Subject: 5-inch FPV freestyle quadcopter, ready to bind

We are a small specialist maker selling through model-flying dealers. They ask us for a hand-built 5-inch freestyle quadcopter with digital video, for pilots who fly hard, crash often and repair their own craft. We expect to sell 200 a year.

It flies on a six-cell battery (22.2 V, 25.2 V charged, 220 g, XT60 plug) and also carries an action camera of up to 160 g on the usual two 3 mm fingers with an M5 screw. Each rotor should give 17 N at full throttle. Without its battery the craft should weigh 400 g. To fit our carry case it must stay within 340 x 300 mm over the turning propellers. The pilot's camera must tilt from level to at least 40 degrees.

Owners swap electronics, so keep to the common patterns: boards on a 30.5 mm square, motors with four M3 threads on a 16 mm circle, a 20 mm wide camera, and a video unit of 32.5 x 30.5 x 14.5 mm with M1.6 threads on a 25.5 mm square.

It lands on grass and gravel, in air up to 40 °C. A push of 150 N up on one landing foot must leave no permanent bend. An owner with hex keys and a soldering iron must be able to change a broken arm without opening the body, and dealers want to stock one spare arm, not four.

Parts and labour should stay below 350 euros. Frame parts and their spares must come from our own shop, as dealers expect them within a week. We cut, bend, weld, turn and mill metal, print nylon powder and resin, mould small plastic and rubber parts, and etch and assemble circuit boards. Outside we have an anodiser, a plater, a foundry, a spring maker and the usual hobby wholesalers.

## Design

**1. What the craft has to withstand**

Four rotors give 4 x 17 = 68 N. With the battery alone I expect about 0.67 kg, so full thrust gives 68 / 0.67 = 101 m/s². The 220 g battery then presses on its seat with about 22 N; I take 23 N. With the action camera aboard, at about 0.83 kg, that camera presses with 13 N; I take 14 N. The hard case for the frame is not flight but the 150 N push on a foot.

**2. Rotor positions: wide across, short fore and aft**

The propellers sweep 129.4 mm. I set the motors 173 mm apart across and 137 mm fore and aft. That leaves 43.6 mm between left and right discs for a narrow body, and 7.6 mm between front and rear discs. The swept size is 302 x 266 mm.

A square layout filling the case's 300 mm length would put the motors 170 mm apart both ways. Their diagonal grows from 221 to 240 mm, which makes every arm longer and heavier. A square of 137 mm leaves only 7.6 mm between the discs, so the body could no longer lie between them.

**3. Four identical arms between two plates**

A one-piece frame saves screws, but one bent arm scraps it. I use separate arms, clamped between a bottom plate and a clamp plate. Each arm leaves at 30 degrees to the cross axis and ends in a symmetrical point. One flank of the point lies along the craft's centre plane whichever corner the arm serves, so one spare fits all four.

Two M3 screws, 74 and 90 mm from the motor, hold each arm. The outer one runs on into a 22 mm standoff. The inner one ends in a press nut, because a standoff there would hit the edge of the 44 mm speed controller.

**4. Frame metal, and what it costs in mass**

Carbon laminate is the lighter choice, at about 1.6 g/cm³ against 2.8 for aluminium. The maker's shop does not cut it, and frame spares must come from that shop. I therefore choose 7075-T6, which also bends before it breaks.

The arm is 10 x 6 mm, with a pocket 3 mm deep underneath that narrows toward the root as the moment grows. The foot lies about 91 mm outboard of the outer screw. There the section modulus is (10 - 3.2) x 6² / 6 = 40.8 mm³, so 150 N gives 150 x 91 / 40.8 = 335 MPa, against a yield of about 500. Full thrust gives 17 x 74 / 40.8 = 31 MPa.

**5. Drive: direct, with bought motors**

Pushing 17 N through a disc of 64.7 mm radius takes at least 390 W in the air. At 22.2 V and 40 A a motor can draw 888 W, so 44% overall efficiency is enough. A 2207 motor of 1,800 rpm a volt gives 5.3 mN m an ampere, or 0.2 N m at about 38 A. I buy the motors balanced. The three-blade 5.1 x 3.4 propellers, two of each hand, sit under M5 lock nuts.

**6. Stack height sets the body height**

The speed controller lies lowest and the 38 mm flight controller above it, both on silicone grommets. The M3 x 22 stack screws end 20 mm above the clamp plate. Standoffs of 22 mm leave 2 mm under the deck, enough for a battery strap 1.5 mm thick.

The deck is 2 mm thick, 34 mm wide at the waist and 52 mm over the standoffs. Its weakest place under the battery is the waist: 11.5 N x 31.5 mm over 34 mm of width gives some 16 MPa. A strap slot behind the waist would leave about 12 mm of width and give some 20 MPa, so the strap goes round the waist instead.

**7. Pilot's camera: low in the nose, tilting through the deck**

The camera hangs on two M2 screws between printed cheeks. Two more run in arc slots that end the tilt at 0 and 45 degrees and clamp it. The deck forks round the lens. On top of the deck the camera would need its own cage and compete with the battery for room.

The nose pod passes the blade tips by 2.8 mm. More room would need a narrower pod roof or longer arms.

**8. Action camera at the tail**

At the nose its bracket would stand over the lens bay or push the battery back. At the tail it uses the two tail standoffs. It moves the centre of mass 0.16 x 52.5 / 0.83 = 10 mm aft, so the rear rotors carry about 15% more than the average. The battery also stands ahead of it, so a forward shot has to look over the battery.

The bracket's outer prongs stand on 1.6 mm necks, so that the screw can bend them onto the fingers.

**9. Radio behind the metal**

An aluminium body screens antennas. The video unit stands on edge in a tail pod. Its antenna stands 26.5 mm behind the unit's mounting face, close to half a wave at 5.8 GHz (25.8 mm). The receiver's dipole lies across the same boom. The video unit and the body still shade the video antenna straight ahead, and at half a wave the unit's reflection can weaken the signal straight behind; the range is to be tested.

**10. Power and wiring**

- Two 12 AWG leads, red for plus and black for minus, rise through the deck to the XT60 plug. A cable tie through the clamp plate takes their pull off the solder pads and holds the 1,000 µF capacitor.
- Three 20 AWG wires run from the speed controller to a board on each arm, and three from there to the motor. An arm is unsoldered at this board, outside the body.
- Four motors at their 40 A peak make 160 A, within the plug's 180 A burst rating.

**How each family is made**

- Plates and deck: laser-cut 2 mm 7075. Press-nut holes are drilled to size afterwards.
- Arms and camera bracket: milled 7075. All frame metal is anodised.
- Nose pod, tail pod, lens guard: sintered PA12. A mould at, say, 4,000 euros would add 20 euros to each of the first 200 craft, so the price aim rules it out.
- Arm guards: these must be soft, which sintered nylon is not. They are moulded in TPU, 800 a year from one mould.
- Pads: laser-cut rubber.
- Boards: etched and reflowed in the shop.
- Bought: motors, propellers, standoffs, screws, nuts, camera, video unit, receiver, antennas, plug, battery strap, silicone sleeves.

**Order of assembly**

1. Press the nuts into the clamp plate; fit the stack screws and tail standoffs.
2. Lay the arms on the bottom plate, add the clamp plate, then root screws, standoffs and arm screws.
3. Slide on the guards, screw up the motors from below, tape on the arm boards.
4. Fit the speed controller, solder and tie the leads, add the flight controller.
5. Pass the plug through the loaded tail pod and lower the pod in; add the nose pod and camera.
6. Pass the plug through the deck and close it; add bracket and pads, and draw the battery strap through under the deck.
7. Snap on the lens guard. Check the motors, then fit the propellers.

To change an arm, slide the clear sleeve off its board's inner end and back along the wires, unsolder the three wires there, take out two screws from below and draw the arm outward. Move the guard, motor and board to the new arm, with fresh tape under the board, and screw it in. Once the new arm is soldered, slide the sleeve home. On a front arm, first peel off the LED strip and leave it on its lead.

**Check against the brief**

- 340 x 300 mm: met, 302 x 266 mm.
- 400 g without battery: missed. Frame metal and fasteners 175, motors 132, propellers 23, boards 20, video and radio 42, guards, pods and small parts 55, battery strap 6: 453 g before wires. Question to the buyer: may it stay heavier, or may the frame's parts come from outside, in lighter carbon? Plates and arms are about 130 g of the metal, so carbon would save 130 x (1 - 1.6 / 2.8) = 56 g; that leaves 397 g. The copper of the battery leads alone, about 150 mm of 3.3 mm², adds 4 g, so even with carbon some grams would have to come off other parts; which ones has to be worked out.
- 17 N a rotor: to be tested, and for 10 s at a time, as the speed controller carries 40 A a motor no longer than that.
- Tilt to 40 degrees: met, 0 to 45.
- Common patterns: met. The boards sit on a 30.5 mm square, each arm has four 3.2 mm holes on a 16 mm circle, the camera bay is 20.3 mm wide, and the tail pod takes the 32.5 x 30.5 x 14.5 mm video unit by its 25.5 mm square.
- Six-cell battery with XT60 plug: met as to plug and voltage, as the motors are rated for 25.2 V, the capacitor for 35 V, the regulators for 36 V and the transistors for 40 V. A battery that breaks loose can hit someone, so a 20 mm strap closes crosswise round the battery and the deck's waist, passing under the deck between the stack screws. Its hold in hard turns and crashes is to be tested.
- Action camera: the bracket's 3.1 mm gaps and 5.2 mm hole fit its 3 mm fingers and M5 screw; the grip is to be tested.
- Frame parts from the maker's own shop: missed for standoffs, screws and nuts, which are bought; met for the rest. The shop could turn the standoffs; whether the others may be wholesale goods, kept in stock as spares, is for the buyer to say. Anodising goes outside, so delivery within a week isn't shown: agree the anodiser's time, or stock finished spares.
- 150 N on a foot: not shown yet. At the foot's outer edge it gives 150 x 95.6 / 40.8 = 351 MPa in the arm, against a yield of about 500. The screw hole's notch, the plates and the screws have to be worked out; then the whole joint is to be tested.
- Single spare arm: met, as all four corners take the same piece.
- Arm change: met as to leaving the body closed, and as to tools. Heat-shrink over the board's end would also take a knife and a new piece, so the sleeve there is elastic silicone, slid back along the wires by hand. The foam tape leaves 0.6 mm under the board's end and the sleeve's wall is 0.3 mm, so it passes with 0.3 mm to spare; how easily it slides is to be tested.
- Air at 40 °C: to be tested. The speed controller has no heat sink and relies on rotor air, so it must not run loaded on a bench without a fan. From 90 °C at the hottest of its four processors, the flight controller cuts back all four motors together, as one cut back alone would tip the craft over. Whether that comes soon enough for the transistors is to be tested too, once their losses at 40 A and the cooling of the 9 W video unit are worked out.
- 350 euros: not costed. The single arm, the printed pods and the bought motors serve it.

Other weak spots:

- The nose screw's end clears a flat floor by only 1.2 mm, so on grass the belly touches, and on gravel stones can strike it. Landing there stays an open fault: the arm guards' feet must become taller.
- Nothing in the circuit guards against reversed poles, and swapped poles can start a fire. Two black leads would be easy to swap, so the plus lead is red and a printed plus marks its solder pad; still ring both out before the first connection.

To be done next, before release:

1. Hear the buyer on weight and on bought fasteners; the model that follows has no lighter frame yet.
2. Try the battery strap's hold, the arm boards' sleeves and the speed controller's heat limit.
3. Draw the taller feet, work out the arm joint's stresses and the heat losses, and cost parts and labour.

design.py (build123d, millimetres) builds the pieces and their assembly, and ends with product, the parts list, where each made piece names the folder of its shop programs. Its other words: bodies: what moves as one, the first standing still; joins: how the copies of a body hold; joints: a tree, each at 0 in the pose drawn; holds_by: the pair that keeps a setting, or hand, or load; loose: taken away before the rest moves; stops: copies that meet at the end of a range; cables: drawn only; order: each copy with the way it comes from, and how far; show: about six seconds of the product at work; in_place: wound, tied or threaded where it sits; carries: the load of its use; yearly: how many are made in a year; spec: the ratings, loads, sizes and flows of such a product; drives: what moves each axis; tools: tool points with their payload; balances: it walks, flies, swims or balances. Part 1 of 2:

FILE: design.py
"""5-inch FPV freestyle quadcopter, squashed-H frame. The nose points to -y."""
import math

from build123d import *


# ---- Layout
MOTOR_X, MOTOR_Y, ARM_ANGLE = 86.5, 68.5, 30
CORNERS = {"front left": (-1, -1), "front right": (1, -1), "rear right": (1, 1), "rear left": (-1, 1)}
BLADE_ANGLES = {"front left": 37, "front right": 20, "rear right": 88, "rear left": 88}
PLATE_T, ARM_T, POST_H = 2, 6, 22
ARM_Z = 6
BOTTOM_Z, ARM_TOP = ARM_Z - PLATE_T, ARM_Z + ARM_T
CLAMP_TOP = ARM_TOP + PLATE_T
DECK_Z = CLAMP_TOP + POST_H
DECK_TOP = DECK_Z + PLATE_T
M3_CLEAR, M2_CLEAR, CLINCH_HOLE = 3.2, 2.2, 4.2
FIT, GRIP = 0.2, 0.6  # a plastic piece's play a side, and how much closer it is where it grips something soft

# ---- Arm: x runs outward from the motor's axis; corners are (x, y, radius)
ARM_HALF, ROOT_HALF = 5, 6.5
ARM_LENGTH = MOTOR_X / math.cos(math.radians(ARM_ANGLE)) - 0.1  # the roots butt at the centre line
ARM_BOLTS = (74, 90)  # from the motor
PAD_HALF, PAD_END, PAD_END_HALF = 13, 19, 5.2
ARM_SIDE = [(PAD_END, PAD_END_HALF, 2), (1, PAD_HALF, 5), (-8, 10.5, 6), (-19, ARM_HALF, 6), (-77, ARM_HALF, 10), (-84, ROOT_HALF, 10),
            (ROOT_HALF * math.tan(math.radians(ARM_ANGLE)) - ARM_LENGTH, ROOT_HALF, 1)]
MOTOR_PCD, SHAFT_HOLE = 16, 7  # standard 16 x 16 motor foot with four M3
ARM_CHAMFER, GUARD_BOLT = 0.5, (14.5, 0)
# The underside is hollow, less and less as the moment grows
ARM_POCKET, POCKET_DEEP = [(11, 7, 3.2), (1, 11.4, 4), (-7.5, 9, 4), (-18.6, 3.5, 6), (-58, 2.2, 2.1)], 3
ROOT_POCKET = (-82, 8.4, 6)  # x, length, width


def on_arm(back):
    """(x, y) of a point on the rear right arm's centre line, so far from its motor."""
    return MOTOR_X - back * math.cos(math.radians(ARM_ANGLE)), MOTOR_Y - back * math.sin(math.radians(ARM_ANGLE))


def pair(x, y):
    return [(-x, y), (x, y)]


def four(x, y):
    return [(sx * x, sy * y) for sx, sy in CORNERS.values()]


# ---- Plates: right halves, from nose to tail
POST_X, POST_Y = on_arm(ARM_BOLTS[0])
ARM_POSTS, ROOT_BOLTS, TAIL_POSTS = four(POST_X, POST_Y), four(*on_arm(ARM_BOLTS[1])), pair(12.7, 39.5)
POST_FLATS, POST_TAP, SLEEVE_D, SLEEVE_BORE = 5, 8, 8.2, 6.2  # standard M3 hexagon standoff, and the pods' sleeves round it
STACK_PITCH = 30.5  # standard flight stack
STACK_BOLTS = four(STACK_PITCH / 2, STACK_PITCH / 2)
NOSE_BOLT = (0, -61)
BOTTOM_SIDE = [(3.6, -64.8, 3), (4.8, -58, 6), (15.5, -47.5, 10), (33, -45, 1.5), (33, -37, 3), (23, -21, 10), (23, 15, 10), (32, 35, 3), (28, 41, 3),
               (10, 31, 6)]
BOTTOM_VENTS = [(0, 0, 30, 22), (0, -38.5, 20, 16)]  # x, y, width, length
CLAMP_SIDE = [(8, -30, 6), (24.5, -38, 3), (28, -31, 3), (20.5, -21, 8), (20.5, 21, 8), (28, 29, 3), (26, 37, 3), (18, 39, 3), (15, 43.5, 3)]
CLAMP_VENT, VENT_CORNER = (26, 22), 4
HORN_Y, BAY_HALF, BAY_Y = -66, 13.3, -64
DECK_SIDE = [(16, HORN_Y, 0.8), (19, -56, 12), (22, -37, 3), (26, -34, 2.5), (26, -28.5, 2.5), (17, -20, 5), (17, 16, 5), (26, 28, 2.5), (26, 33.5, 2.5),
             (21, 37.5, 5), (14, 62, 3)]
DECK_DIAMOND = [(2, -37.5, 1), (4.5, -45, 1.5), (1.5, -53, 0)]
DECK_LEAD_HOLE = [(3, 34, 2), (5.5, 39, 2), (4.6, 52, 1.5)]  # runs on under the tail mount, so that the plug passes
DECK_SLOTS = [((8.8, -28), (13.8, -33.3), 2), ((8, -37.5), (16, -45.5), 2), ((10.8, -50.3), (15, -54.8), 2), ((14.4, 22), (15.2, 24), 2.6)]
DECK_PINHOLES, PINHOLE_D = pair(10.8, -21) + pair(13, -26.5), 1.6
POD_SCREWS, POD_SCREW_HOLE, POD_PILOT = pair(12.4, -31.5) + pair(12.4, -51.8), 2.4, 1.7

# ---- Battery pads and strap
PAD_T, GROOVE_W, GROOVE_DEEP = 3, 0.4, 0.3
PAD_Y, PAD_SIZE, ZIGZAG = -2, (27, 30), 4.2
PAD_GROOVES = [[(-3 * ZIGZAG, 0), (3 * ZIGZAG, 0)],
               [(k * ZIGZAG, 1.5 if k % 2 else 14) for k in range(-3, 4)],
               [(k * ZIGZAG, -1.5 if k % 2 else -14) for k in range(-3, 4)]]
FRONT_PAD_Y, FRONT_PAD_SIDE = -29.5, [(4.8, -8, 1), (9.8, 8, 1)]
FRONT_PAD_GROOVES = [[(-3.7, -7), (0, 7), (3.7, -7)]]
STRAP_W, STRAP_T, STRAP_LOOP = 20, 1.5, 35  # the loop goes round the deck's waist, between the stack screws

# ---- Arm guard
GUARD_TOP, GUARD_FLOOR = 14, 3
GUARD_SIDE = [(23, 7, 2), (1, 16.6, 5), (-7.5, 14.6, 1.5), (-9, 10, 0)]
GUARD_SOLE = [(22, 6.4, 2), (1, 14, 5), (-7.5, 12, 1.5), (-9, 8, 0)]
GUARD_LIP = [(17.5, 4.6, 1.5), (0.5, 12.4, 4), (-8, 10.5, 3), (-12, 10.5, 0)]
GUARD_FOOT = [(21.6, 6.2, 2), (13, 9.3, 1)]
GUARD_TIE, GUARD_WINDOW, HEAD_ROOM = [(-6, 11.5, 0), (-12, 7.5, 2)], 17.6, 6.2  # the floor round the motor screws
GUARD_GROOVES, GUARD_GROOVE_DEEP = [(10, 1.4), (6.8, 0.8)], 0.6  # z, height

# ---- Motor 2207, bought complete and balanced
BASE_D, BASE_T, TUBE_D, TUBE_TOP, STATOR_SEAT_D = 23, 3.2, 11, 13.5, 12
SCALLOP_R, SCALLOP_AT, LEAD_WAY, LEAD_WINDOW = 3.5, 10.5, (5.6, 2.3), (7.9, 3.2)
STATOR_D, STATOR_Z, STATOR_H, SLOTS, TOOTH_W, YOKE_D, SHOE_T, SLOT_GAP, COIL, AIR_GAP = 22, 5.5, 7, 12, 1.7, 13, 0.7, 1.3, 1.6, 0.2
BELL_D, BELL_Z, BELL_RIM, BELL_ROUND, SKIRT_ROUND, ROOF_Z = 28.6, 3.7, 16.3, 2, 1, 15
SEAM_Z, SEAM = 12.5, 0.3  # where the bell's cap meets its steel ring
RING_BORE, MAGNET_ZS = 25.4, (5.2, 12.8)
SEAT_D, SEAT_Z, SEAT_RISE = 11, 19, 0.8
SPOKES, SPOKE_W, WINDOW_R, WINDOW_CORNER = 9, 1.4, (6.2, 11.9), 0.9
SHAFT_Z, JOURNAL_D, JOURNAL_PLAY, COLLAR_D = 0.5, 4, 0.1, 6.6
STUD_D, STUD_PITCH, THREAD_Z, SHAFT_TOP, HOLLOW_D, HOLLOW_DEEP = 5, 0.8, 24.5, 33, 2, 5  # standard M5 propeller shaft

# ---- Propeller 5.1 x 3.4, bought: rows of radius, leading edge (y, z), trailing edge (y, z), thickness
HUB_D, HUB_H, HUB_HOLE, ROOT_BLEND, NUT_H = 13, 7.5, 5.1, 0.8, 5.6
BLADES, CAMBER, EDGE_T = 3, 0.05, 0.25
BLADE_ROWS = [(3.5, 3.4, 5.2, -3.2, 2, 3.2), (8, 4.4, 5.9, -3.8, 1.2, 2.6), (14, 5.8, 6.5, -4.5, 0.5, 2), (21, 7.1, 6.7, -5.0, 0.4, 1.6),
              (29, 8.0, 6.6, -4.4, 0.8, 1.3), (38, 8.3, 5.9, -3.1, 1.7, 1.1), (47, 7.6, 5.1, -2.0, 2.3, 0.9), (55, 5.9, 4.3, -1.5, 2.5, 0.75),
              (61, 3.6, 3.7, -1.5, 2.6, 0.6), (64.7, 0.6, 3.0, -1.6, 2.7, 0.4)]
HUB_POCKET = (4.3, 2, 5)  # radius, diameter, depth; one between each two blades

# ---- Camera, z of its lens parts from the pivot
PIVOT_Y, PIVOT_Z, TILT, LOCK_R = -53.3, 23.8, 45, 5.5
CAMERA_SIZE, BARREL_D, BARREL_END = (20, 12, 19.5), 18, 14.8  # standard 20 mm camera bay
CAP_D, CAP_Z, CAP_TOP, CAP_ROLL, TAB_ANGLES, TAB_W = 21.4, 12.3, 16, 8, (20, 160), 6
DIMPLE_AT, DIMPLE_D, DIMPLE_DEEP = 8.5, 2.2, 0.3
HOOD_D, HOOD_WALL, HOOD_DROP, HOOD_TOP, HOOD_Z, HOOD_NECK, HOOD_SLIT = 25.4, 1.5, 2, 15.6, 9.2, 20.4, 1.6
WAIST_D, WAIST_PLAY, HOOD_PINCH = 17, 0.1, 0.2  # the barrel's waist, into which the guard's flange springs
HOOD_LEAD_IN = 0.8  # the flange's chamfer, by which the barrel's end spreads it
FINGER_R, FINGER_Z = 6, 11.5  # the scallops above and below, which reach behind the cap's skirt

# ---- Pods
ROOF_T, SLEEVE_H, CHEEK_X, CHEEK_T, CHIN_T = 6, 7, CAMERA_SIZE[0] / 2 + 0.15, 2.5, 1.2
CAMERA_SEAT, CAMERA_SEAT_R = (PIVOT_Y - 1, PIVOT_Z - 2.3), 6  # y, z; the recess for the camera screws' heads
NOSE_ROOF = [(17.2, -67, 1), (20.2, -56, 12), (23.4, -37, 0), (POST_X, -28, 0)]
NOSE_WAIST = [(15.8, -65, 1), (18.5, -55, 1), (19.5, -41, 1)]
NOSE_KEEL = [(11.6, -56, 1), (13, -52, 1), (13, -42.2, 1)]
CHIN_SIDE = [(4.6, -66, 3.8), (5.8, -58, 0.5), (11, -58, 1), (13.2, -52, 1), (13.2, -42, 1)]
TAIL_WALL, TAIL_Z, TAIL_BAND = 1.5, 3, 6.4  # the tail pod's wall and underside, and the height of its lower band
TAIL_ROOF = [(10, 21.5, 1), (11, 31, 3), (17, 35.5, 3), (23.2, 36, 1.5), (18.3, 56, 6), (14, 63, 2)]
TAIL_OPENING = (16.8, 33.5, 45)  # width, front y, rear y; the plug passes
TAIL_POST_Y, TAIL_BACK, TAIL_WINDOW = (44, 50), (30, 2), (18, 18)  # the side posts; the back wall's width and thickness, and its window
FEED_SLOT = (-6.6, 2)  # x, width; the dipole's feed lies in it
VIDEO_Y, VIDEO_Z, VIDEO_PITCH, VIDEO_SIZE = 59.5, 19, 25.5, (32.5, 30.5, 14.5)  # standard 25.5 mm video module, on edge against the back wall
VIDEO_BOLTS, VIDEO_HOLE = four(VIDEO_PITCH / 2, VIDEO_PITCH / 2), 2  # ISO 273 coarse for M1.6, as the wall is printed

# ---- Antennas, on a boom behind all metal
BOOM_W, BOOM_END = 12, 80
DIPOLE_D, DIPOLE_L, DIPOLE_Y, DIPOLE_Z = 3.4, 64, 73, 5.7
ANTENNA_D, ANTENNA_Y, ANTENNA_Z, ANTENNA_BEND, WHIP_Y, WHIP_TOP, SOCKET_D = 3.2, 68, 12, 5, 86, 37, 6.8
EAR_AT, EAR_W, EAR_TOP, EAR_BOTTOM, SOCKET_SLIT = (4.4, 77.5), 5, 3, 5.5, 1.2  # the socket's clamp, z from its axis

# ---- Tail mount: action-camera standard, prongs 15 across with gaps for 3 mm fingers; an M5 x 20 screw with a low head clears the blades
MOUNT_T, PRONG_Y, PRONG_Z, PRONG_R, PRONG_HALF, PRONG_MID, PRONG_GAP, PRONG_HOLE, PRONG_ROOT, PRONG_FILLET = 4, 52.5, 12, 7.5, 9.4, 3, 3.1, 5.2, 3.2, 1
MOUNT_SIDE = [(6, 44, 3), (9, 40.5, 3), (10.5, 36, 2.5), (16.3, 36, 2.8), (16.3, 42, 3), (13.5, 58, 4), (10.5, 63.5, 2)]
FLEX_AT, FLEX_D = (5.3, 4.5), 5  # a hole along each gap's floor leaves the outer prong on a neck, which 230 N bend onto the finger
TRAP_FLATS, TRAP_DEEP, TRAP_RELIEF = 8.1, 3, 2.1  # holds the standard's M5 nut

# ---- Electrics
BOARD_T, BOARD_HOLE, ESC_SIZE, FC_SIZE, BOARD_CORNER = 1.6, 4, (44, 44), (38, 38), 3
GROMMET_D, GROMMET_FLANGE, CLINCH_H = 6, 2.4, 1.5
GROMMET_H = 2 * GROMMET_FLANGE + BOARD_T
GROMMET_ZS = [CLAMP_TOP + CLINCH_H + k * GROMMET_H for k in range(2)]
ESC_Z, FC_Z = (z + GROMMET_FLANGE for z in GROMMET_ZS)
PHASE_PAD_X, PHASE_PAD_YS, BATTERY_PAD = 19.9, (10, 6, 2), (5.5, 18.7)
PHASE_SLOT, BATTERY_SLOT, LIGHT_SLOT = (2.4, 1.2), (4, 2.4), (3.4, 1.1)  # plated; they tie a wire's pad to every layer
ESC_SOCKET_Y, FC_SOCKET, SOCKET_MOUTH, STRIP_PAD, STRIP_POLE = -18.4, 15.4, 2.6, (16.5, -9), 0.9
RADIO_SOCKET = (14.8, 2)  # faces the tail, so that its lead stays inside the body
CAPACITOR_D, CAPACITOR_L, CAPACITOR_Y, LEG_D, LEG_PITCH = 10, 20, 23.5, 0.6, 5
CAPACITOR_Z = ESC_Z + BOARD_T + LEG_D / 2
TIE_W, TIE_T, TIE_HEAD = 2.5, 1, (3.6, 4.7, 5)  # standard 2.5 mm cable tie
TIE_Y, TIE_LOOP = 32.4, (11.4, 15.8)  # round the capacitor and both battery leads, through the clamp plate
LIGHT_AT, LIGHT_SIZE, LIGHT_T, LIGHT_PAD_X, WIRE_PITCH, LED_PITCH = -46, (36, 8), 1.6, 15.2, 2.5, 6.8
TAPE_L, TAPE_T, WRAP_T, WRAP_H, WRAP_L, WRAP_AT = 20, 0.6, 0.3, 3.8, 8, 15  # the elastic wrap passes between board and arm
LIGHT_Z = ARM_TOP + TAPE_T
LEAD_SLEEVE_AT, LEAD_SLEEVE = -19, (8, 7.4, 3.2)
STRIP_AT, STRIP_SIZE = -48, (56, 1.2, 5)
RECEIVER_AT, RECEIVER_SIZE = (0, 27.5), (18, 11, 3.2)  # under the tail pod's roof, so that the deck lifts off alone
RECEIVER_Z = DECK_Z - TAIL_WALL - RECEIVER_SIZE[2]
PLUG_AT, PLUG_TURN = (23, 4, 69.3), (70, 13, 0)
PLUG_SIZE, PLUG_PITCH, PLUG_PIN, PLUG_DEEP, PLUG_SHEATH = (15.8, 8.2, 16), 7.2, 3.5, 8, 4  # standard XT60: plus at its flat side, minus at its bevelled one
THIN_WIRE, PHASE_WIRE, BATTERY_WIRE = 0.8, 1.6, 4
FULL_VOLTS, RATED_AMPS, PEAK_AMPS = 25.2, 20, 40  # a charged six-cell battery; one motor's current

UP = (Align.CENTER, Align.CENTER, Align.MIN)
DOWN = (Align.CENTER, Align.CENTER, Align.MAX)


# ================================================================ sketches
def rounded(corners):
    """A polygon through (x, y, radius) corners."""
    area = sum(a[0] * b[1] - a[1] * b[0] for a, b in zip(corners, corners[1:] + corners[:1]))
    with BuildSketch() as sketch:
        Polygon(*[c[:2] for c in (corners if area > 0 else corners[::-1])], align=None)
        for x, y, radius in corners:
            if radius:
                fillet(sketch.vertices().sort_by_distance((x, y, 0))[0], radius)
    return sketch.sketch


def about_y(side):
    """An outline from its right half."""
    return rounded(side + [(-x, y, r) for x, y, r in side[::-1] if x])


def about_x(side, *tip):
    """An outline from its upper half."""
    return rounded(side + list(tip) + [(x, -y, r) for x, y, r in side[::-1]])


def half_section(points):
    """The (radius, z) section of a round piece."""
    return Plane.XZ * rounded([(*p, 0)[:3] for p in points])


def motor_holes():
    return [p.position for p in PolarLocations(MOTOR_PCD / 2, 4, 45).local_locations]


def make_arm():
    with BuildPart() as arm:
        extrude(about_x(ARM_SIDE, (-ARM_LENGTH, 0, 1)), ARM_T)
        chamfer(arm.edges().group_by(Axis.Z)[-1], ARM_CHAMFER)
        with BuildSketch():
            add(about_x(ARM_POCKET))
            with Locations((ROOT_POCKET[0], 0)):
                SlotOverall(*ROOT_POCKET[1:])
        extrude(amount=POCKET_DEEP, mode=Mode.SUBTRACT)
        with Locations(*motor_holes(), *[(-back, 0) for back in ARM_BOLTS]):
            Hole(M3_CLEAR / 2)
        Hole(SHAFT_HOLE / 2)
        with Locations(GUARD_BOLT):  # M3
            Hole(1.5)
    return arm.part


def make_bottom_plate():
    with BuildPart() as plate:
        extrude(about_y(BOTTOM_SIDE), PLATE_T)
        with BuildSketch():
            for x, y, width, length in BOTTOM_VENTS:
                with Locations((x, y)):
                    RectangleRounded(width, length, VENT_CORNER)
        extrude(amount=PLATE_T, mode=Mode.SUBTRACT)
        with Locations(*ARM_POSTS, *ROOT_BOLTS, NOSE_BOLT):
            Hole(M3_CLEAR / 2)
        with Locations(*STACK_BOLTS):  # for the key that holds the stack screws
            Hole(M3_CLEAR / 2)
    return plate.part


def make_clamp_plate():
    with BuildPart() as plate:
        extrude(about_y(CLAMP_SIDE), PLATE_T)
        with BuildSketch():
            RectangleRounded(*CLAMP_VENT, VENT_CORNER)
        extrude(amount=PLATE_T, mode=Mode.SUBTRACT)
        with Locations(*ARM_POSTS, *TAIL_POSTS, *pair((TIE_LOOP[0] + TIE_T) / 2, TIE_Y)):
            Hole(M3_CLEAR / 2)
        with Locations(*ROOT_BOLTS, *STACK_BOLTS):
            Hole(CLINCH_HOLE / 2)
    return plate.part


def make_top_deck():
    with BuildPart() as deck:
        extrude(about_y(DECK_SIDE), PLATE_T)
        with BuildSketch():
            with Locations((0, BAY_Y - 5)):  # the lens swings up between the horns
                SlotCenterToCenter(10, 2 * BAY_HALF, rotation=90)
            add(about_y(DECK_DIAMOND))
            add(about_y(DECK_LEAD_HOLE))
            for (x0, y0), (x1, y1), width in DECK_SLOTS:
                for side in (-1, 1):
                    SlotCenterPoint((side * (x0 + x1) / 2, (y0 + y1) / 2), (side * x1, y1), width)
        extrude(amount=PLATE_T, mode=Mode.SUBTRACT)
        for places, d in ((ARM_POSTS + TAIL_POSTS, M3_CLEAR), (DECK_PINHOLES, PINHOLE_D), (POD_SCREWS, POD_SCREW_HOLE)):
            with Locations(*places):
                Hole(d / 2)
    return deck.part


def trap_corners():
    """Centres of the holes that clear the corners of the nut's trap."""
    return [Vector(TRAP_FLATS / math.sqrt(3) - 0.4 * TRAP_RELIEF, 0).rotate(Axis.Z, 60 * k) for k in range(6)]


def make_tail_mount():
    height = PRONG_Z + 2 * PRONG_R
    with BuildPart() as mount:
        extrude(about_y(MOUNT_SIDE), height)
        with BuildSketch(Plane.YZ) as side:
            with Locations((PRONG_Y, PRONG_Z)):
                Circle(PRONG_R)
                Rectangle(2 * PRONG_R, PRONG_Z, align=(Align.CENTER, Align.MAX))
            with Locations((PRONG_Y, 0)):
                Rectangle(6 * PRONG_R, MOUNT_T, align=(Align.CENTER, Align.MIN))
            fillet([v for v in side.vertices() if abs(v.Y - MOUNT_T) < 0.01 and abs(v.X - PRONG_Y) < 2 * PRONG_R], PRONG_ROOT)
            with Locations((PRONG_Y, PRONG_Z)):
                Circle(PRONG_HOLE / 2, mode=Mode.SUBTRACT)
        extrude(amount=2 * PRONG_HALF, both=True, mode=Mode.INTERSECT)
        with BuildSketch(Plane.XZ):
            add(about_y([(2 * PRONG_HALF, 0, 0), (2 * PRONG_HALF, MOUNT_T, 0), (PRONG_HALF, MOUNT_T, PRONG_FILLET), (PRONG_HALF, height, 0)]))
            with Locations(*pair((PRONG_MID + PRONG_GAP) / 2, MOUNT_T)):
                Rectangle(PRONG_GAP, height, align=(Align.CENTER, Align.MIN), mode=Mode.SUBTRACT)
            with Locations(*pair(*FLEX_AT)):
                Circle(FLEX_D / 2, mode=Mode.SUBTRACT)
        extrude(amount=-2 * PRONG_Y, mode=Mode.INTERSECT)
        with BuildSketch(Plane.YZ.offset(PRONG_HALF)):
            with Locations((PRONG_Y, PRONG_Z)):
                RegularPolygon(TRAP_FLATS / 2, 6, major_radius=False)
                with Locations(*trap_corners()):
                    Circle(TRAP_RELIEF / 2)
        extrude(amount=-TRAP_DEEP, mode=Mode.SUBTRACT)
        with Locations(*TAIL_POSTS):
            Hole(M3_CLEAR / 2)
    return mount.part


def grooved_pad(outline, grooves):
    with BuildPart() as pad:
        extrude(outline, PAD_T)
        with BuildSketch(Plane.XY.offset(PAD_T)):
            for line in grooves:
                for a, b in zip(line, line[1:]):
                    SlotCenterPoint((Vector(a) + Vector(b)) / 2, b, GROOVE_W)
        extrude(amount=-GROOVE_DEEP, mode=Mode.SUBTRACT)
    return pad.part


def make_battery_pad():
    return grooved_pad(RectangleRounded(*PAD_SIZE, 1), PAD_GROOVES)


def make_front_pad():
    return grooved_pad(about_y(FRONT_PAD_SIDE), FRONT_PAD_GROOVES)


# ================================================================ guards and pods
def guard_slot():
    """The arm's pad with its play, and the way in which it enters."""
    with BuildSketch() as slot:
        pad = offset(about_x(ARM_SIDE, (-ARM_LENGTH, 0, 1)), FIT)
        Rectangle(30, 2 * pad.bounding_box().max.Y + 0.1, align=(Align.MAX, Align.CENTER))
    return slot.sketch


def make_arm_guard():
    """A soft bumper and foot. It slides over the arm's tip, and one screw keeps it there."""
    outline = about_x(GUARD_SIDE)
    with BuildPart() as guard:
        loft([about_x(GUARD_SOLE).moved(Pos(Z=GUARD_FLOOR)), outline.moved(Pos(Z=ARM_Z - 0.5))])
        extrude(outline.moved(Pos(Z=ARM_Z - 0.5)), GUARD_TOP - ARM_Z + 0.5)
        chamfer(guard.edges().group_by(Axis.Z)[-1], 0.6)
        for z, height in GUARD_GROOVES:
            with BuildSketch(Plane.XY.offset(z)):
                add(outline)
                offset(outline, -GUARD_GROOVE_DEEP, mode=Mode.SUBTRACT)
            extrude(amount=height, mode=Mode.SUBTRACT)
        extrude(about_x(GUARD_FOOT), GUARD_FLOOR)
        extrude(about_x(GUARD_TIE).moved(Pos(Z=GUARD_FLOOR)), ARM_Z - GUARD_FLOOR)
        extrude(guard_slot().moved(Pos(Z=ARM_Z)), ARM_T + 2 * FIT, mode=Mode.SUBTRACT)
        extrude(about_x(GUARD_LIP).moved(Pos(Z=ARM_TOP)), GUARD_TOP, mode=Mode.SUBTRACT)
        with BuildSketch():
            RectangleRounded(GUARD_WINDOW, GUARD_WINDOW, HEAD_ROOM / 2)
        extrude(amount=ARM_Z, mode=Mode.SUBTRACT)
        with Locations(GUARD_BOLT):
            Cylinder(HEAD_ROOM / 2, GUARD_FLOOR, align=UP, mode=Mode.SUBTRACT)
            Hole(M3_CLEAR / 2)
    return guard.part


def lock_screw(tilt):
    """(y, z) of the camera's clamping screws at that tilt."""
    return PIVOT_Y - LOCK_R * math.sin(math.radians(tilt)), PIVOT_Z - LOCK_R * math.cos(math.radians(tilt))


def make_nose_pod():
    roof_z, chin_top = DECK_Z - ROOF_T, ARM_Z + CHIN_T
    with BuildPart() as pod:
        loft([about_y(NOSE_KEEL).moved(Pos(Z=chin_top)), about_y(NOSE_WAIST).moved(Pos(Z=roof_z))])
        extrude(about_y(NOSE_ROOF).moved(Pos(Z=roof_z)), ROOF_T)
        with Locations((0, -36, chin_top)):  # camera bay
            Box(2 * CHEEK_X, 40, 40, align=(Align.CENTER, Align.MAX, Align.MIN), mode=Mode.SUBTRACT)
        with BuildSketch(Plane.YZ):  # the lens guard's sweep
            with Locations((PIVOT_Y - 1, chin_top)):
                Rectangle(20, 40, align=(Align.MAX, Align.MIN))
            with Locations((PIVOT_Y, PIVOT_Z)):
                Circle(HOOD_Z - 2 * FIT, mode=Mode.SUBTRACT)
        extrude(amount=BAY_HALF, both=True, mode=Mode.SUBTRACT)
        extrude(about_y(CHIN_SIDE).moved(Pos(Z=ARM_Z)), CHIN_T)
        with BuildSketch(Plane.XY.offset(BOTTOM_Z)):  # bumper round the bottom plate's tip
            add(about_y(CHIN_SIDE))
            offset(about_y(BOTTOM_SIDE), FIT, mode=Mode.SUBTRACT)
            with Locations(NOSE_BOLT):
                Rectangle(2 * BAY_HALF, 20, align=(Align.CENTER, Align.MAX), mode=Mode.INTERSECT)
        extrude(amount=PLATE_T)
        with BuildSketch(Plane.YZ):  # pivot, and the arc that ends the tilt
            with Locations((PIVOT_Y, PIVOT_Z)):
                Circle(M2_CLEAR / 2)
            with BuildLine() as arc:
                ThreePointArc(lock_screw(1), lock_screw(TILT / 2), lock_screw(TILT - 1))
            SlotArc(arc.edge(), M2_CLEAR)
        extrude(amount=POST_X, both=True, mode=Mode.SUBTRACT)
        with BuildSketch(Plane.YZ.offset(CHEEK_X + CHEEK_T)):  # seat of the camera screws, open toward the chin so that no thin rim stands
            with Locations(CAMERA_SEAT):
                Circle(CAMERA_SEAT_R)
                Rectangle(2 * CAMERA_SEAT_R, CAMERA_SEAT[1] - chin_top, align=(Align.MAX, Align.MAX))
        seat = extrude(amount=10, mode=Mode.SUBTRACT)
        mirror(seat, Plane.YZ, mode=Mode.SUBTRACT)
        with Locations(*[(x, y, DECK_Z) for x, y in pair(POST_X, -POST_Y)]):
            Cylinder(SLEEVE_D / 2, SLEEVE_H, align=DOWN)
            Hole(SLEEVE_BORE / 2, SLEEVE_H)
        with Locations(*[(x, y, DECK_Z) for x, y in POD_SCREWS]):
            Hole(POD_PILOT / 2, ROOF_T + 0.5)
        with Locations(NOSE_BOLT):
            Hole(M3_CLEAR / 2 + 0.1)
    return pod.part


def make_tail_pod():
    roof_z, band_top, inner, rear = DECK_Z - TAIL_WALL, TAIL_Z + TAIL_BAND, VIDEO_SIZE[0] / 2 + FIT, VIDEO_Y + TAIL_BACK[1]
    front, (post_x, post_y) = TAIL_POST_Y[0], TAIL_POSTS[1]
    socket = Location((0, ANTENNA_Y, ANTENNA_Z), (-90, 0, 0))
    with BuildPart() as pod:
        with BuildSketch(Plane.XY.offset(roof_z)):
            add(about_y(TAIL_ROOF))
            with Locations((0, TAIL_OPENING[1])):
                RectangleRounded(TAIL_OPENING[0], TAIL_OPENING[2] - TAIL_OPENING[1], 2, align=(Align.CENTER, Align.MIN), mode=Mode.SUBTRACT)
            with Locations((FEED_SLOT[0], post_y)):
                Rectangle(FEED_SLOT[1], rear, align=(Align.CENTER, Align.MIN), mode=Mode.SUBTRACT)
        extrude(amount=TAIL_WALL)
        with BuildSketch(Plane.XY.offset(TAIL_Z)):  # lower band and boom
            add(about_y([(inner + TAIL_WALL, front, 0), (inner + TAIL_WALL, rear, 2), (BOOM_W / 2, rear, 2), (BOOM_W / 2, BOOM_END, 0)]))
            add(about_y([(inner, front, 0), (inner, VIDEO_Y, 0)]), mode=Mode.SUBTRACT)
            add(about_y([(BOOM_W / 2 - TAIL_WALL, rear, 1), (BOOM_W / 2 - TAIL_WALL, BOOM_END, 0)]), mode=Mode.SUBTRACT)
        extrude(amount=TAIL_BAND)
        with BuildSketch(Plane.XY.offset(band_top)):  # side posts and back wall
            with Locations(*pair(inner + TAIL_WALL / 2, front)):
                Rectangle(TAIL_WALL, TAIL_POST_Y[1] - front, align=(Align.CENTER, Align.MIN))
            with Locations((0, VIDEO_Y)):
                Rectangle(*TAIL_BACK, align=(Align.CENTER, Align.MIN))
        extrude(amount=roof_z - band_top)
        with BuildSketch(Plane.XY.offset(CLAMP_TOP)):  # sleeves, each with a web to its side post
            with Locations(*TAIL_POSTS):
                Circle(SLEEVE_D / 2)
            for s in (-1, 1):
                a, b = Vector(s * (post_x + SLEEVE_BORE / 2), post_y), Vector(s * (inner + TAIL_WALL / 2), front)
                SlotCenterPoint((a + b) / 2, b, TAIL_WALL - 0.1)
        extrude(amount=roof_z - CLAMP_TOP)
        with Locations(*TAIL_POSTS):
            Hole(SLEEVE_BORE / 2)
        with BuildSketch(Plane.XZ.offset(-VIDEO_Y)):  # cooling window, and the module's screws
            with Locations((0, VIDEO_Z)):
                RectangleRounded(*TAIL_WINDOW, 3)
                with Locations(*VIDEO_BOLTS):
                    Circle(VIDEO_HOLE / 2)
        extrude(amount=-TAIL_BACK[1], mode=Mode.SUBTRACT)
        with Locations((0, ANTENNA_Y, band_top)):
            Box(BOOM_W, BOOM_END - ANTENNA_Y, TAIL_WALL, align=(Align.CENTER, Align.MIN, Align.MAX))
        with BuildSketch(Plane.XY.offset(ANTENNA_Z - EAR_BOTTOM)):
            SlotCenterPoint((EAR_AT[0] * 3 / 4, EAR_AT[1]), EAR_AT, EAR_W)
        extrude(amount=EAR_BOTTOM + EAR_TOP)
        with Locations(socket):
            Cylinder(SOCKET_D / 2, BOOM_END - ANTENNA_Y, align=UP)
            Cylinder(ANTENNA_D / 2 + FIT / 2, BOOM_END, align=UP, mode=Mode.SUBTRACT)
            Box(BOOM_W, SOCKET_SLIT, BOOM_END, align=(Align.MIN, Align.CENTER, Align.MIN), mode=Mode.SUBTRACT)  # a screw draws the slit shut
        with Locations((*EAR_AT, ANTENNA_Z + EAR_TOP)):
            CounterBoreHole(POD_PILOT / 2, POD_SCREW_HOLE / 2, EAR_TOP, EAR_TOP + EAR_BOTTOM)
        with BuildSketch(Plane.YZ):  # the soft dipole snaps in from below
            with Locations((DIPOLE_Y, DIPOLE_Z)):
                Circle((DIPOLE_D - GRIP) / 2)
                Rectangle(DIPOLE_D - 2 * GRIP, DIPOLE_Z, align=(Align.CENTER, Align.MAX))
        extrude(amount=BOOM_W, both=True, mode=Mode.SUBTRACT)
    return pod.part


def make_lens_guard():
    """A thin split cup, whose flange springs into the waist of the lens barrel."""
    def oval(z, inset):
        return Pos(0, -HOOD_DROP / 2, z) * Ellipse(HOOD_D / 2 - inset, (HOOD_D + HOOD_DROP) / 2 - inset)

    outside = [Pos(Z=HOOD_Z) * Circle(HOOD_NECK / 2), oval(CAP_Z, 0), oval(HOOD_TOP, 0)]
    inside = [Pos(Z=HOOD_Z + HOOD_WALL) * Circle(BARREL_D / 2 + 3 * FIT), oval(CAP_Z + FIT, HOOD_WALL), oval(HOOD_TOP, HOOD_WALL)]
    with BuildPart() as hood:
        loft(outside, ruled=True)
        loft(inside, ruled=True, mode=Mode.SUBTRACT)
        Hole((WAIST_D - HOOD_PINCH) / 2)
        chamfer(hood.faces().sort_by(Axis.Z)[0].inner_wires()[0].edges(), HOOD_LEAD_IN)
        for angle in TAB_ANGLES:  # notches for the cap's tabs
            with Locations(Location((0, 0, CAP_TOP - 2.2), angle)):
                Box(HOOD_D, TAB_W + 0.6, 5, align=(Align.MIN, Align.CENTER, Align.MIN), mode=Mode.SUBTRACT)
        with Locations(Location((0, 0, FINGER_Z + FINGER_R), (90, 0, 0))):
            Cylinder(FINGER_R, 2 * HOOD_D, mode=Mode.SUBTRACT)
        Box(HOOD_SLIT, HOOD_D, HOOD_TOP, align=(Align.CENTER, Align.MAX, Align.MIN), mode=Mode.SUBTRACT)
    return hood.part


# ================================================================ motor, bought; its bearings and single magnets are not drawn
def base_cuts():
    """Air ways between the four feet; the leads rise through the one under the bridge."""
    with BuildSketch() as cuts:
        with PolarLocations(SCALLOP_AT + 2, 3, -90, 270):
            SlotCenterToCenter(4, 2 * SCALLOP_R)
        with Locations((-LEAD_WINDOW[0], 0)):
            SlotOverall(LEAD_WAY[0], LEAD_WINDOW[1], rotation=90)
    return cuts.sketch


def make_motor_base():
    bore = (JOURNAL_D + JOURNAL_PLAY) / 2
    with BuildPart() as base:
        revolve(half_section([(bore, 0), (BASE_D / 2 - 0.3, 0), (BASE_D / 2, 0.3), (BASE_D / 2, BASE_T), (STATOR_SEAT_D / 2, BASE_T),
                              (STATOR_SEAT_D / 2, STATOR_Z), (TUBE_D / 2, STATOR_Z), (TUBE_D / 2, TUBE_TOP), (bore, TUBE_TOP)]))
        extrude(base_cuts(), BASE_T, mode=Mode.SUBTRACT)
        with Locations((-LEAD_WINDOW[0], 0)):  # the bridge over this way keeps the leads off the bell
            Box(BASE_D, *LEAD_WAY, align=(Align.MAX, Align.CENTER, Align.MIN), mode=Mode.SUBTRACT)
        with Locations(*motor_holes()):
            Hole(1.5, BASE_T)
    return base.part


def bell_windows():
    with BuildSketch() as windows:
        Circle(WINDOW_R[1])
        Circle(WINDOW_R[0], mode=Mode.SUBTRACT)
        with PolarLocations(BELL_D / 4, SPOKES):
            Rectangle(BELL_D / 2, SPOKE_W, mode=Mode.SUBTRACT)
        fillet(windows.vertices(), WINDOW_CORNER)
    return windows.sketch


def make_bell():
    """The cap, with the steel ring and its magnets."""
    r, magnets = BELL_D / 2, STATOR_D / 2 + AIR_GAP
    with BuildPart() as bell:
        revolve(half_section([(RING_BORE / 2, BELL_Z), (r, BELL_Z, SKIRT_ROUND), (r, SEAM_Z - SEAM), (r - SEAM, SEAM_Z), (r, SEAM_Z + SEAM), (r, BELL_RIM, BELL_ROUND),
                              (WINDOW_R[1], BELL_RIM), (SEAT_D / 2, SEAT_Z - SEAT_RISE), (SEAT_D / 2, SEAT_Z), (STUD_D / 2, SEAT_Z), (STUD_D / 2, ROOF_Z),
                              (WINDOW_R[1], ROOF_Z), (RING_BORE / 2, ROOF_Z - 0.8), (RING_BORE / 2, MAGNET_ZS[1]), (magnets, MAGNET_ZS[1]),
                              (magnets, MAGNET_ZS[0]), (RING_BORE / 2, MAGNET_ZS[0])]))
        extrude(bell_windows().moved(Pos(Z=MAGNET_ZS[1])), SEAT_Z, mode=Mode.SUBTRACT)
    return bell.part


def make_shaft():
    with BuildPart() as shaft:
        revolve(half_section([(0, SHAFT_Z), (JOURNAL_D / 2, SHAFT_Z), (JOURNAL_D / 2, TUBE_TOP), (COLLAR_D / 2, TUBE_TOP), (COLLAR_D / 2, ROOF_Z), (STUD_D / 2, ROOF_Z),
                              (STUD_D / 2, SHAFT_TOP - 0.6), (STUD_D / 2 - 0.6, SHAFT_TOP), (0, SHAFT_TOP)]))
        with Locations((0, 0, SHAFT_TOP)):
            Hole(HOLLOW_D / 2, HOLLOW_DEEP)
    return shaft.part


def make_stator_core():
    with BuildPart() as core:
        with BuildSketch(Plane.XY.offset(STATOR_Z)):
            Circle(STATOR_D / 2)
            Circle(STATOR_D / 2 - SHOE_T, mode=Mode.SUBTRACT)
            with PolarLocations(STATOR_D / 2, SLOTS, 180 / SLOTS):
                Rectangle(3, SLOT_GAP, mode=Mode.SUBTRACT)
            with PolarLocations(STATOR_D / 4, SLOTS):
                Rectangle(STATOR_D / 2 - SHOE_T, TOOTH_W)
            Circle(YOKE_D / 2)
            Circle(TUBE_D / 2, mode=Mode.SUBTRACT)
        extrude(amount=STATOR_H)
    return core.part


def make_winding():
    """Twelve coils, and the links between them under the yoke."""
    middle, inner, outer = STATOR_Z + STATOR_H / 2, YOKE_D / 2 + 0.05, STATOR_D / 2 - SHOE_T - 0.35
    with BuildPart() as coil:
        for r, build in ((inner, COIL - 0.4), (outer, COIL)):
            width = 2 * r * math.tan(math.pi / SLOTS) - 0.3
            with BuildSketch(Plane.YZ.offset(r)):
                with Locations((0, middle)):
                    RectangleRounded(width, STATOR_H + 2 * build, 0.4 * width)
        loft()
        with Locations((0, 0, middle)):
            Box(STATOR_D, TOOTH_W, STATOR_H, mode=Mode.SUBTRACT)
    with BuildPart() as winding:
        with PolarLocations(0, SLOTS):
            add(coil.part)
        with BuildSketch(Plane.XY.offset(STATOR_Z - 1)):
            Circle(inner + 0.8)
            Circle(inner - 0.3, mode=Mode.SUBTRACT)
        extrude(amount=0.7)
    return winding.part


# ================================================================ propellers, bought
AEROFOIL = [(0.02, 0.39), (0.08, 0.72), (0.25, 0.99), (0.5, 0.88), (0.75, 0.53), (1, 0)]  # share of the chord from the nose, and of the thickness


def blade_section(row, hand):
    """A cambered aerofoil with a round nose and a thin trailing edge."""
    r, lead_y, lead_z, trail_y, trail_z, thick = row
    nose, chord = Vector(r, hand * lead_y, lead_z), Vector(0, hand * (trail_y - lead_y), trail_z - lead_z)
    up = Vector(0, hand * (trail_z - lead_z), lead_y - trail_y).normalized()
    back, face = [[nose + chord * t + up * (4 * CAMBER * chord.length * t * (1 - t) + side * ((thick - EDGE_T * t) * full + EDGE_T * t) / 2) for t, full in AEROFOIL]
                  for side in (1, -1)]
    steps = [math.sqrt(t) for t, _ in AEROFOIL]
    skin = Edge.make_spline([*back[::-1], nose, *face], parameters=[*[-t for t in steps[::-1]], 0, *steps])
    return Face(Wire([skin.trim(0, nose), skin.trim(nose, 1), Edge.make_line(face[-1], back[-1])]))


def propeller(hand):
    """hand 1 turns anticlockwise, seen from above."""
    with BuildPart() as prop:
        Cylinder(HUB_D / 2, HUB_H, rotation=(0, 0, 180 / BLADES), align=UP)
        for k in range(BLADES):
            loft([Rot(Z=360 * k / BLADES) * blade_section(row, hand) for row in BLADE_ROWS])
        fillet([e for e in prop.faces().filter_by(GeomType.CYLINDER).edges() if e.geom_type == GeomType.BSPLINE], ROOT_BLEND)
        Hole(HUB_HOLE / 2)
        with PolarLocations(HUB_POCKET[0], BLADES, 180 / BLADES):
            Cylinder(HUB_POCKET[1] / 2, HUB_POCKET[2], align=UP, mode=Mode.SUBTRACT)
    return prop.part


def make_propeller_ccw():
    return propeller(1)


def make_propeller_cw():
    return propeller(-1)


# ================================================================ circuit boards
def stack_board(size):
    with BuildPart() as board:
        with BuildSketch():
            RectangleRounded(*size, BOARD_CORNER)
        extrude(amount=BOARD_T)
        with Locations(*STACK_BOLTS):
            Hole(BOARD_HOLE / 2)
    return board.part


def make_speed_controller():
    with BuildPart() as board:
        add(stack_board(ESC_SIZE))
        with BuildSketch():
            with Locations(*[place for y in PHASE_PAD_YS for place in four(PHASE_PAD_X, y)]):
                SlotOverall(*PHASE_SLOT)
            with Locations(*pair(*BATTERY_PAD)):
                SlotOverall(*BATTERY_SLOT)
        extrude(amount=BOARD_T, mode=Mode.SUBTRACT)
    return board.part


def make_flight_controller():
    return stack_board(FC_SIZE)


def make_arm_board():
    with BuildPart() as board:
        with BuildSketch():
            RectangleRounded(*LIGHT_SIZE, 1)
            with GridLocations(2 * LIGHT_PAD_X, WIRE_PITCH, 2, 3):
                SlotOverall(*LIGHT_SLOT, mode=Mode.SUBTRACT)
        extrude(amount=LIGHT_T)
    return board.part


# ================================================================ bought parts
def make_screw(d, length, head_d, head_h, key, dome=0.0):
    """Socket screw; dome is the part of the head's height that is crowned."""
    with BuildPart() as screw:
        with BuildSketch(Plane.XZ):
            with BuildLine():
                rim = Polyline((0, head_h), (0, -length), (0.38 * d, -length), (d / 2, 0.12 * d - length), (d / 2, 0), (head_d / 2, 0),
                               (head_d / 2, head_h - (dome or 0.1 * d)))
                top = (0.6 * key if dome else head_d / 2 - 0.1 * d, head_h)
                SagittaArc(rim @ 1, top, -0.14 * dome or -0.02 * d)
                Line(top, (0, head_h))
            make_face()
        revolve()
        with BuildSketch(Plane.XY.offset(head_h)):
            RegularPolygon(key / 2, 6, major_radius=False)
        extrude(amount=-0.6 * head_h, mode=Mode.SUBTRACT)
    return screw.part


def make_button_screw(length):
    return make_screw(3, length, 5.7, 1.65, 2, dome=1.4)


def make_hexagon(flats, height):
    """Hexagon bar with turned ends."""
    corner = flats / math.sqrt(3)
    with BuildPart() as bar:
        revolve(half_section([(0, 0), (flats / 2 - 0.1, 0), (corner + 0.1, 0.06 * flats), (corner + 0.1, height - 0.06 * flats), (flats / 2 - 0.1, height), (0, height)]))
        with BuildSketch():
            RegularPolygon(corner, 6)
        extrude(amount=height, mode=Mode.INTERSECT)
    return bar.part


def make_nut(d, flats, height):
    with BuildPart() as nut:
        add(make_hexagon(flats, height))
        Hole(d / 2)
    return nut.part


def make_standoff():
    with BuildPart() as post:
        add(make_hexagon(POST_FLATS, POST_H), rotation=(0, 0, 30))
        with Locations((0, 0, 0), (0, 0, POST_H)):  # M3 from each end
            Hole(1.5, POST_TAP)
    return post.part


def make_clinch_nut():
    with BuildPart() as nut:
        Cylinder(3.15, CLINCH_H, align=UP)
        Cylinder(CLINCH_HOLE / 2, 0.9, align=DOWN)
        Hole(1.5)
    return nut.part


def make_stack_nut():
    with BuildPart() as nut:
        with BuildSketch():
            RegularPolygon(2.75, 6, major_radius=False)
        extrude(amount=2.4)
        Cylinder(2.6, 4, align=UP)
        fillet(nut.edges().group_by(Axis.Z)[-1], 0.4)
        Hole(1.5)
    return nut.part


def make_propeller_nut():
    with BuildPart() as nut:
        revolve(half_section([(0, 0), (5.8, 0), (5.8, 0.7), (4, 1.5), (3.8, 4), (3.8, NUT_H, 0.8), (0, NUT_H)]))
        with BuildSketch():
            RegularPolygon(4, 6, major_radius=False)
        extrude(amount=4)
        Hole(STUD_D / 2)
    return nut.part


def make_grommet():
    with BuildPart() as grommet:
        Cylinder(GROMMET_D / 2, GROMMET_FLANGE, align=UP)
        Cylinder(BOARD_HOLE / 2, GROMMET_H, align=UP)
        with Locations((0, 0, GROMMET_H)):
            Cylinder(GROMMET_D / 2, GROMMET_FLANGE, align=DOWN)
        Hole(1.5)
    return grommet.part


def make_camera():
    """About its pivot, the lens toward -y."""
    with BuildPart() as camera:
        Box(*CAMERA_SIZE)
        fillet(camera.edges().filter_by(Axis.X), 2)
        with Locations(Rotation(90, 0, 0)):
            Cylinder(BARREL_D / 2, BARREL_END, align=UP)
        with BuildSketch(Plane.XZ.offset(HOOD_Z - WAIST_PLAY)):
            Circle(BARREL_D)
            Circle(WAIST_D / 2, mode=Mode.SUBTRACT)
        extrude(amount=HOOD_WALL + 2 * WAIST_PLAY, mode=Mode.SUBTRACT)
        with Locations(Location((0, -BARREL_END, 0), (90, 0, 0))):
            Cone(5.5, 7.5, 1.2, align=DOWN, mode=Mode.SUBTRACT)
        with Locations(*[Location((side * CAMERA_SIZE[0] / 2, 0, z), (0, 90, 0)) for side in (-1, 1) for z in (0, -LOCK_R)]):
            Hole(1, 3)
    return camera.part


def make_lens_cap():
    with BuildPart() as cap:
        with Locations((0, 0, CAP_Z)):
            Cylinder(CAP_D / 2, CAP_TOP - CAP_Z, align=UP)
        fillet(cap.edges().group_by(Axis.Z)[-1], 0.8)
        for angle in TAB_ANGLES:
            with Locations(Location((0, 0, CAP_TOP - 2), angle)):
                Box(HOOD_D / 2 - 0.3, TAB_W, 1.2, align=(Align.MIN, Align.CENTER, Align.MIN))
        with Locations((0, 0, CAP_Z)):  # rib
            Box(0.8, CAP_D / 2 + HOOD_DROP + 0.2, 2.9, align=(Align.CENTER, Align.MAX, Align.MIN))
        with Locations((0, -DIMPLE_AT, CAP_TOP), (0, DIMPLE_AT, CAP_TOP)):
            Hole(DIMPLE_D / 2, DIMPLE_DEEP)
        Hole(BARREL_D / 2, BARREL_END)
    return cap.part


def make_video_module():
    with BuildPart() as module:
        Box(*VIDEO_SIZE, align=UP)
        fillet(module.edges().filter_by(Axis.Z), 2)
        with Locations((0, 0, VIDEO_SIZE[2])):
            with GridLocations(3, 0, 7, 1):  # cooling grooves
                Box(1.4, 22, 1.6, mode=Mode.SUBTRACT)
        with Locations((-VIDEO_SIZE[0] / 2, 0, 5)):  # USB-C
            Box(12, 8.4, 2.6, mode=Mode.SUBTRACT)
        with Locations(*VIDEO_BOLTS):
            Hole(0.8, 4.5)
    return module.part


def make_video_antenna():
    """A sleeve dipole on a stiff, bent stem; the stem's end lies at the origin."""
    with BuildPart() as antenna:
        with BuildLine(Plane.YZ):
            FilletPolyline((0, 0), (WHIP_Y - ANTENNA_Y, 0), (WHIP_Y - ANTENNA_Y, WHIP_TOP - ANTENNA_Z), radius=ANTENNA_BEND)
        with BuildSketch(Plane.XZ):
            Circle(ANTENNA_D / 2)
        sweep()
        fillet(antenna.edges().group_by(Axis.Z)[-1], 1)
    return antenna.part


def make_rod(d, length, end):
    with BuildPart() as rod:
        Cylinder(d / 2, length, align=UP)
        fillet(rod.edges().filter_by(GeomType.CIRCLE), end)
    return rod.part


def make_block(size, edge=0.0):
    with BuildPart() as block:
        Box(*size, align=UP)
        if edge:
            fillet(block.edges().filter_by(Axis.Z), edge)
    return block.part


def make_sleeve(length, width, height, wall, corner):
    """Sleeving that lies along x on z = 0."""
    with BuildPart() as sleeve:
        with BuildSketch(Plane.YZ):
            with Locations((0, height / 2)):
                RectangleRounded(width, height, corner)
                RectangleRounded(width - 2 * wall, height - 2 * wall, corner - wall, mode=Mode.SUBTRACT)
        extrude(amount=length / 2, both=True)
    return sleeve.part


def make_lead_tie():
    """Drawn shut, its tail cut off."""
    half, high = TIE_LOOP[0] / 2, TIE_LOOP[1] / 2
    loop = about_y([(half, -high, 0.3), (half, high, BATTERY_WIRE / 2)])
    with BuildPart() as tie:
        with BuildSketch(Plane.XZ):
            offset(loop, TIE_T)
            add(loop, mode=Mode.SUBTRACT)
        extrude(amount=TIE_W / 2, both=True)
        with Locations((half, 0)):
            Box(*TIE_HEAD, align=(Align.MIN, Align.CENTER, Align.CENTER))
    return tie.part


def make_battery_strap():
    """Closed round the deck and the empty pad; the deck's underside lies on z = 0."""
    half = STRAP_LOOP / 2
    loop = about_y([(half, 0, 0.3), (half, PLATE_T + PAD_T, 2)])
    with BuildPart() as strap:
        with BuildSketch(Plane.XZ):
            offset(loop, STRAP_T)
            add(loop, mode=Mode.SUBTRACT)
        extrude(amount=STRAP_W / 2, both=True)
    return strap.part


def make_capacitor():
    with BuildPart() as can:
        Cylinder(CAPACITOR_D / 2, CAPACITOR_L, align=UP)
        fillet(can.edges().filter_by(GeomType.CIRCLE), 0.6)
        with GridLocations(LEG_PITCH, 0, 2, 1):
            Cylinder(LEG_D / 2, 5.5, align=DOWN)
    return can.part


def make_plug_housing():
    """The mouth lies on z = 0."""
    width, height, length = PLUG_SIZE
    shape = about_x([(-width / 2, height / 2, 0.5), (width / 2 - 2.8, height / 2, 0.8), (width / 2, 1.3, 0.8)])
    with BuildPart() as plug:
        extrude(shape, -length)
        with BuildSketch(Plane.XY.offset(-length)):
            SlotOverall(width - 1.6, height - 1.6)
        extrude(amount=-PLUG_SHEATH)
        with BuildSketch():
            offset(shape, -0.75)
        extrude(amount=-PLUG_DEEP, mode=Mode.SUBTRACT)
        with GridLocations(PLUG_PITCH, 0, 2, 1):
            Hole(PLUG_PIN / 2)
    return plug.part


def make_plug_contact():
    with BuildPart() as pin:
        with Locations((0, 0, -0.8)):
            Cylinder(PLUG_PIN / 2, PLUG_SIZE[2] + PLUG_SHEATH - 0.8, align=DOWN)
        fillet(pin.edges().group_by(Axis.Z)[-1], 0.6)
        Hole(0.7, PLUG_DEEP - 1)
        Box(0.3, PLUG_PIN, PLUG_DEEP - 2, align=DOWN, mode=Mode.SUBTRACT)
    return pin.part


# ================================================================ places
def arm_place(corner, z=0.0, along=0.0):
    sx, sy = CORNERS[corner]
    return Location((sx * MOTOR_X, sy * MOTOR_Y, z), sy * (ARM_ANGLE if sx > 0 else 180 - ARM_ANGLE)) * Pos(along, 0)


def rotor_place(corner, z=0.0):
    sx, sy = CORNERS[corner]
    return Location((sx * MOTOR_X, sy * MOTOR_Y, ARM_TOP + z), BLADE_ANGLES[corner])


def hand_of(corner):
    return math.prod(CORNERS[corner])

FLIP = Rotation(180, 0, 0)
CAMERA = Location((0, PIVOT_Y, PIVOT_Z), (-TILT, 0, 0))
LENS = CAMERA * Rotation(90, 0, CAP_ROLL)
PLUG = Location(PLUG_AT, PLUG_TURN)
FRONT = [corner for corner in CORNERS if "front" in corner]
VIDEO = Location((0, VIDEO_Y, VIDEO_Z), (90, 0, 0))

if __name__ == "__main__":
    arm, guard, standoff, clinch_nut, grommet = make_arm(), make_arm_guard(), make_standoff(), make_clinch_nut(), make_grommet()
    base, core, winding, bell, shaft = make_motor_base(), make_stator_core(), make_winding(), make_bell(), make_shaft()
    ccw, cw, prop_nut, stack_nut, contact = make_propeller_ccw(), make_propeller_cw(), make_propeller_nut(), make_stack_nut(), make_plug_contact()
    m3 = {length: make_button_screw(length) for length in (6, 8, 12, 16, 22)}
    camera_screw, pod_screw, video_screw = make_screw(2, 5, 3.8, 2, 1.5), make_screw(2.2, 8, 4.2, 1.8, 1.5, dome=0.8), make_screw(1.6, 6, 3, 1.6, 1.5)
    arm_board, tape, strip = make_arm_board(), make_block((TAPE_L, LIGHT_SIZE[1], TAPE_T)), make_block(STRIP_SIZE)
    board_sleeve = make_sleeve(WRAP_L, LIGHT_SIZE[1] + 2 * WRAP_T, WRAP_H, WRAP_T, WRAP_T + 0.05)
    lead_sleeve = make_sleeve(*LEAD_SLEEVE, 0.5, 1.4)
    assembly = Compound(children=[
        Pos(Z=BOTTOM_Z) * make_bottom_plate(),  # Bottom plate-1
        Pos(Z=ARM_TOP) * make_clamp_plate(),  # Clamp plate-1
        Pos(Z=DECK_Z) * make_top_deck(),  # Top deck-1
        *[arm_place(c, ARM_Z) * arm for c in CORNERS],  # Arm
        *[arm_place(c) * guard for c in CORNERS],  # Arm guard
        *[arm_place(c, GUARD_FLOOR) * Pos(GUARD_BOLT) * FLIP * m3[8] for c in CORNERS],  # Guard screw
        *[Pos(x, y, CLAMP_TOP) * standoff for x, y in ARM_POSTS + TAIL_POSTS],  # Standoff
        *[Pos(x, y, CLAMP_TOP) * clinch_nut for x, y in ROOT_BOLTS + STACK_BOLTS],  # Press nut
        *[Pos(x, y, BOTTOM_Z) * FLIP * m3[16] for x, y in ARM_POSTS],  # Arm screw
        *[Pos(x, y, BOTTOM_Z) * FLIP * m3[12] for x, y in ROOT_BOLTS],  # Root screw
        *[Pos(x, y, DECK_TOP) * m3[8] for x, y in ARM_POSTS],  # Deck screw
        *[Pos(x, y, ARM_TOP) * FLIP * m3[8] for x, y in TAIL_POSTS],  # Deck screw
        Pos(Z=DECK_TOP) * make_tail_mount(),  # Tail mount-1
        Location((PRONG_HALF - TRAP_DEEP, PRONG_Y, DECK_TOP + PRONG_Z), (0, 90, 90)) * make_nut(5, 8, 2.5),  # Mount nut-1
        *[Pos(x, y, DECK_TOP + MOUNT_T) * m3[12] for x, y in TAIL_POSTS],  # Mount screw
        Pos(0, PAD_Y, DECK_TOP) * make_battery_pad(),  # Battery pad-1
        Pos(0, FRONT_PAD_Y, DECK_TOP) * make_front_pad(),  # Front pad-1
        Pos(0, PAD_Y, DECK_Z) * make_battery_strap(),  # Battery strap-1
        Pos() * make_nose_pod(),  # Nose pod-1
        *[Pos(x, y, DECK_TOP) * pod_screw for x, y in POD_SCREWS],  # Pod screw
        Pos(*NOSE_BOLT, ARM_Z + CHIN_T) * m3[6],  # Nose screw-1
        Pos(*NOSE_BOLT, BOTTOM_Z) * FLIP * make_nut(3, 5.5, 2.4),  # Nose nut-1
        Pos() * make_tail_pod(),  # Tail pod-1
        *[arm_place(c, ARM_TOP) * base for c in CORNERS],  # Motor base
        *[arm_place(c, ARM_Z + POCKET_DEEP) * Pos(p) * FLIP * m3[6] for c in CORNERS for p in motor_holes()],  # Motor screw
        *[arm_place(c, ARM_TOP) * core for c in CORNERS],  # Stator core
        *[arm_place(c, ARM_TOP) * winding for c in CORNERS],  # Stator winding
        *[rotor_place(c) * bell for c in CORNERS],  # Bell
        *[rotor_place(c) * shaft for c in CORNERS],  # Shaft
        *[rotor_place(c, SEAT_Z) * ccw for c in CORNERS if hand_of(c) > 0],  # Propeller CCW
        *[rotor_place(c, SEAT_Z) * cw for c in CORNERS if hand_of(c) < 0],  # Propeller CW
        *[rotor_place(c, SEAT_Z + HUB_H) * prop_nut for c in CORNERS],  # Propeller nut
        *[arm_place(c, ARM_TOP, LIGHT_AT) * tape for c in CORNERS],  # Foam tape
        *[arm_place(c, LIGHT_Z - WRAP_T, LIGHT_AT + s * WRAP_AT) * board_sleeve for c in CORNERS for s in (-1, 1)],  # Board sleeve
        *[arm_place(c, LIGHT_Z, LIGHT_AT) * arm_board for c in CORNERS],  # Arm board
        *[arm_place(c, ARM_TOP, LEAD_SLEEVE_AT) * lead_sleeve for c in CORNERS],  # Lead sleeve
        *[arm_place(c, ARM_Z + 0.5, STRIP_AT) * Pos(0, -CORNERS[c][0] * (ARM_HALF + STRIP_SIZE[1] / 2)) * strip for c in FRONT],  # LED strip
        *[Pos(x, y, ARM_TOP) * FLIP * m3[22] for x, y in STACK_BOLTS],  # Stack screw
        *[Pos(x, y, z) * grommet for z in GROMMET_ZS for x, y in STACK_BOLTS],  # Grommet
        *[Pos(x, y, GROMMET_ZS[1] + GROMMET_H) * stack_nut for x, y in STACK_BOLTS],  # Stack nut
        Pos(Z=ESC_Z) * make_speed_controller(),  # Speed controller-1
        Pos(Z=FC_Z) * make_flight_controller(),  # Flight controller-1
        Location((0, CAPACITOR_Y, CAPACITOR_Z), (-90, 0, 0)) * make_capacitor(),  # Capacitor-1
        Pos(0, CAPACITOR_Y + CAPACITOR_L / 2, CLAMP_TOP) * make_block((6, 16, CAPACITOR_Z - CAPACITOR_D / 2 - CLAMP_TOP)),  # Capacitor pad-1
        Pos(0, TIE_Y, ARM_TOP + TIE_LOOP[1] / 2) * make_lead_tie(),  # Lead tie-1
        PLUG * make_plug_housing(),  # Plug housing-1
        *[PLUG * Pos(x, y) * contact for x, y in pair(PLUG_PITCH / 2, 0)],  # Plug contact
        CAMERA * make_camera(),  # Camera-1
        *[CAMERA * Location((s * (CHEEK_X + CHEEK_T), 0, z), (0, 90 * s, 0)) * camera_screw for z in (0, -LOCK_R) for s in (-1, 1)],  # Camera screw
        LENS * make_lens_guard(),  # Lens guard-1
        LENS * make_lens_cap(),  # Lens cap-1
        VIDEO * make_video_module(),  # Video module-1
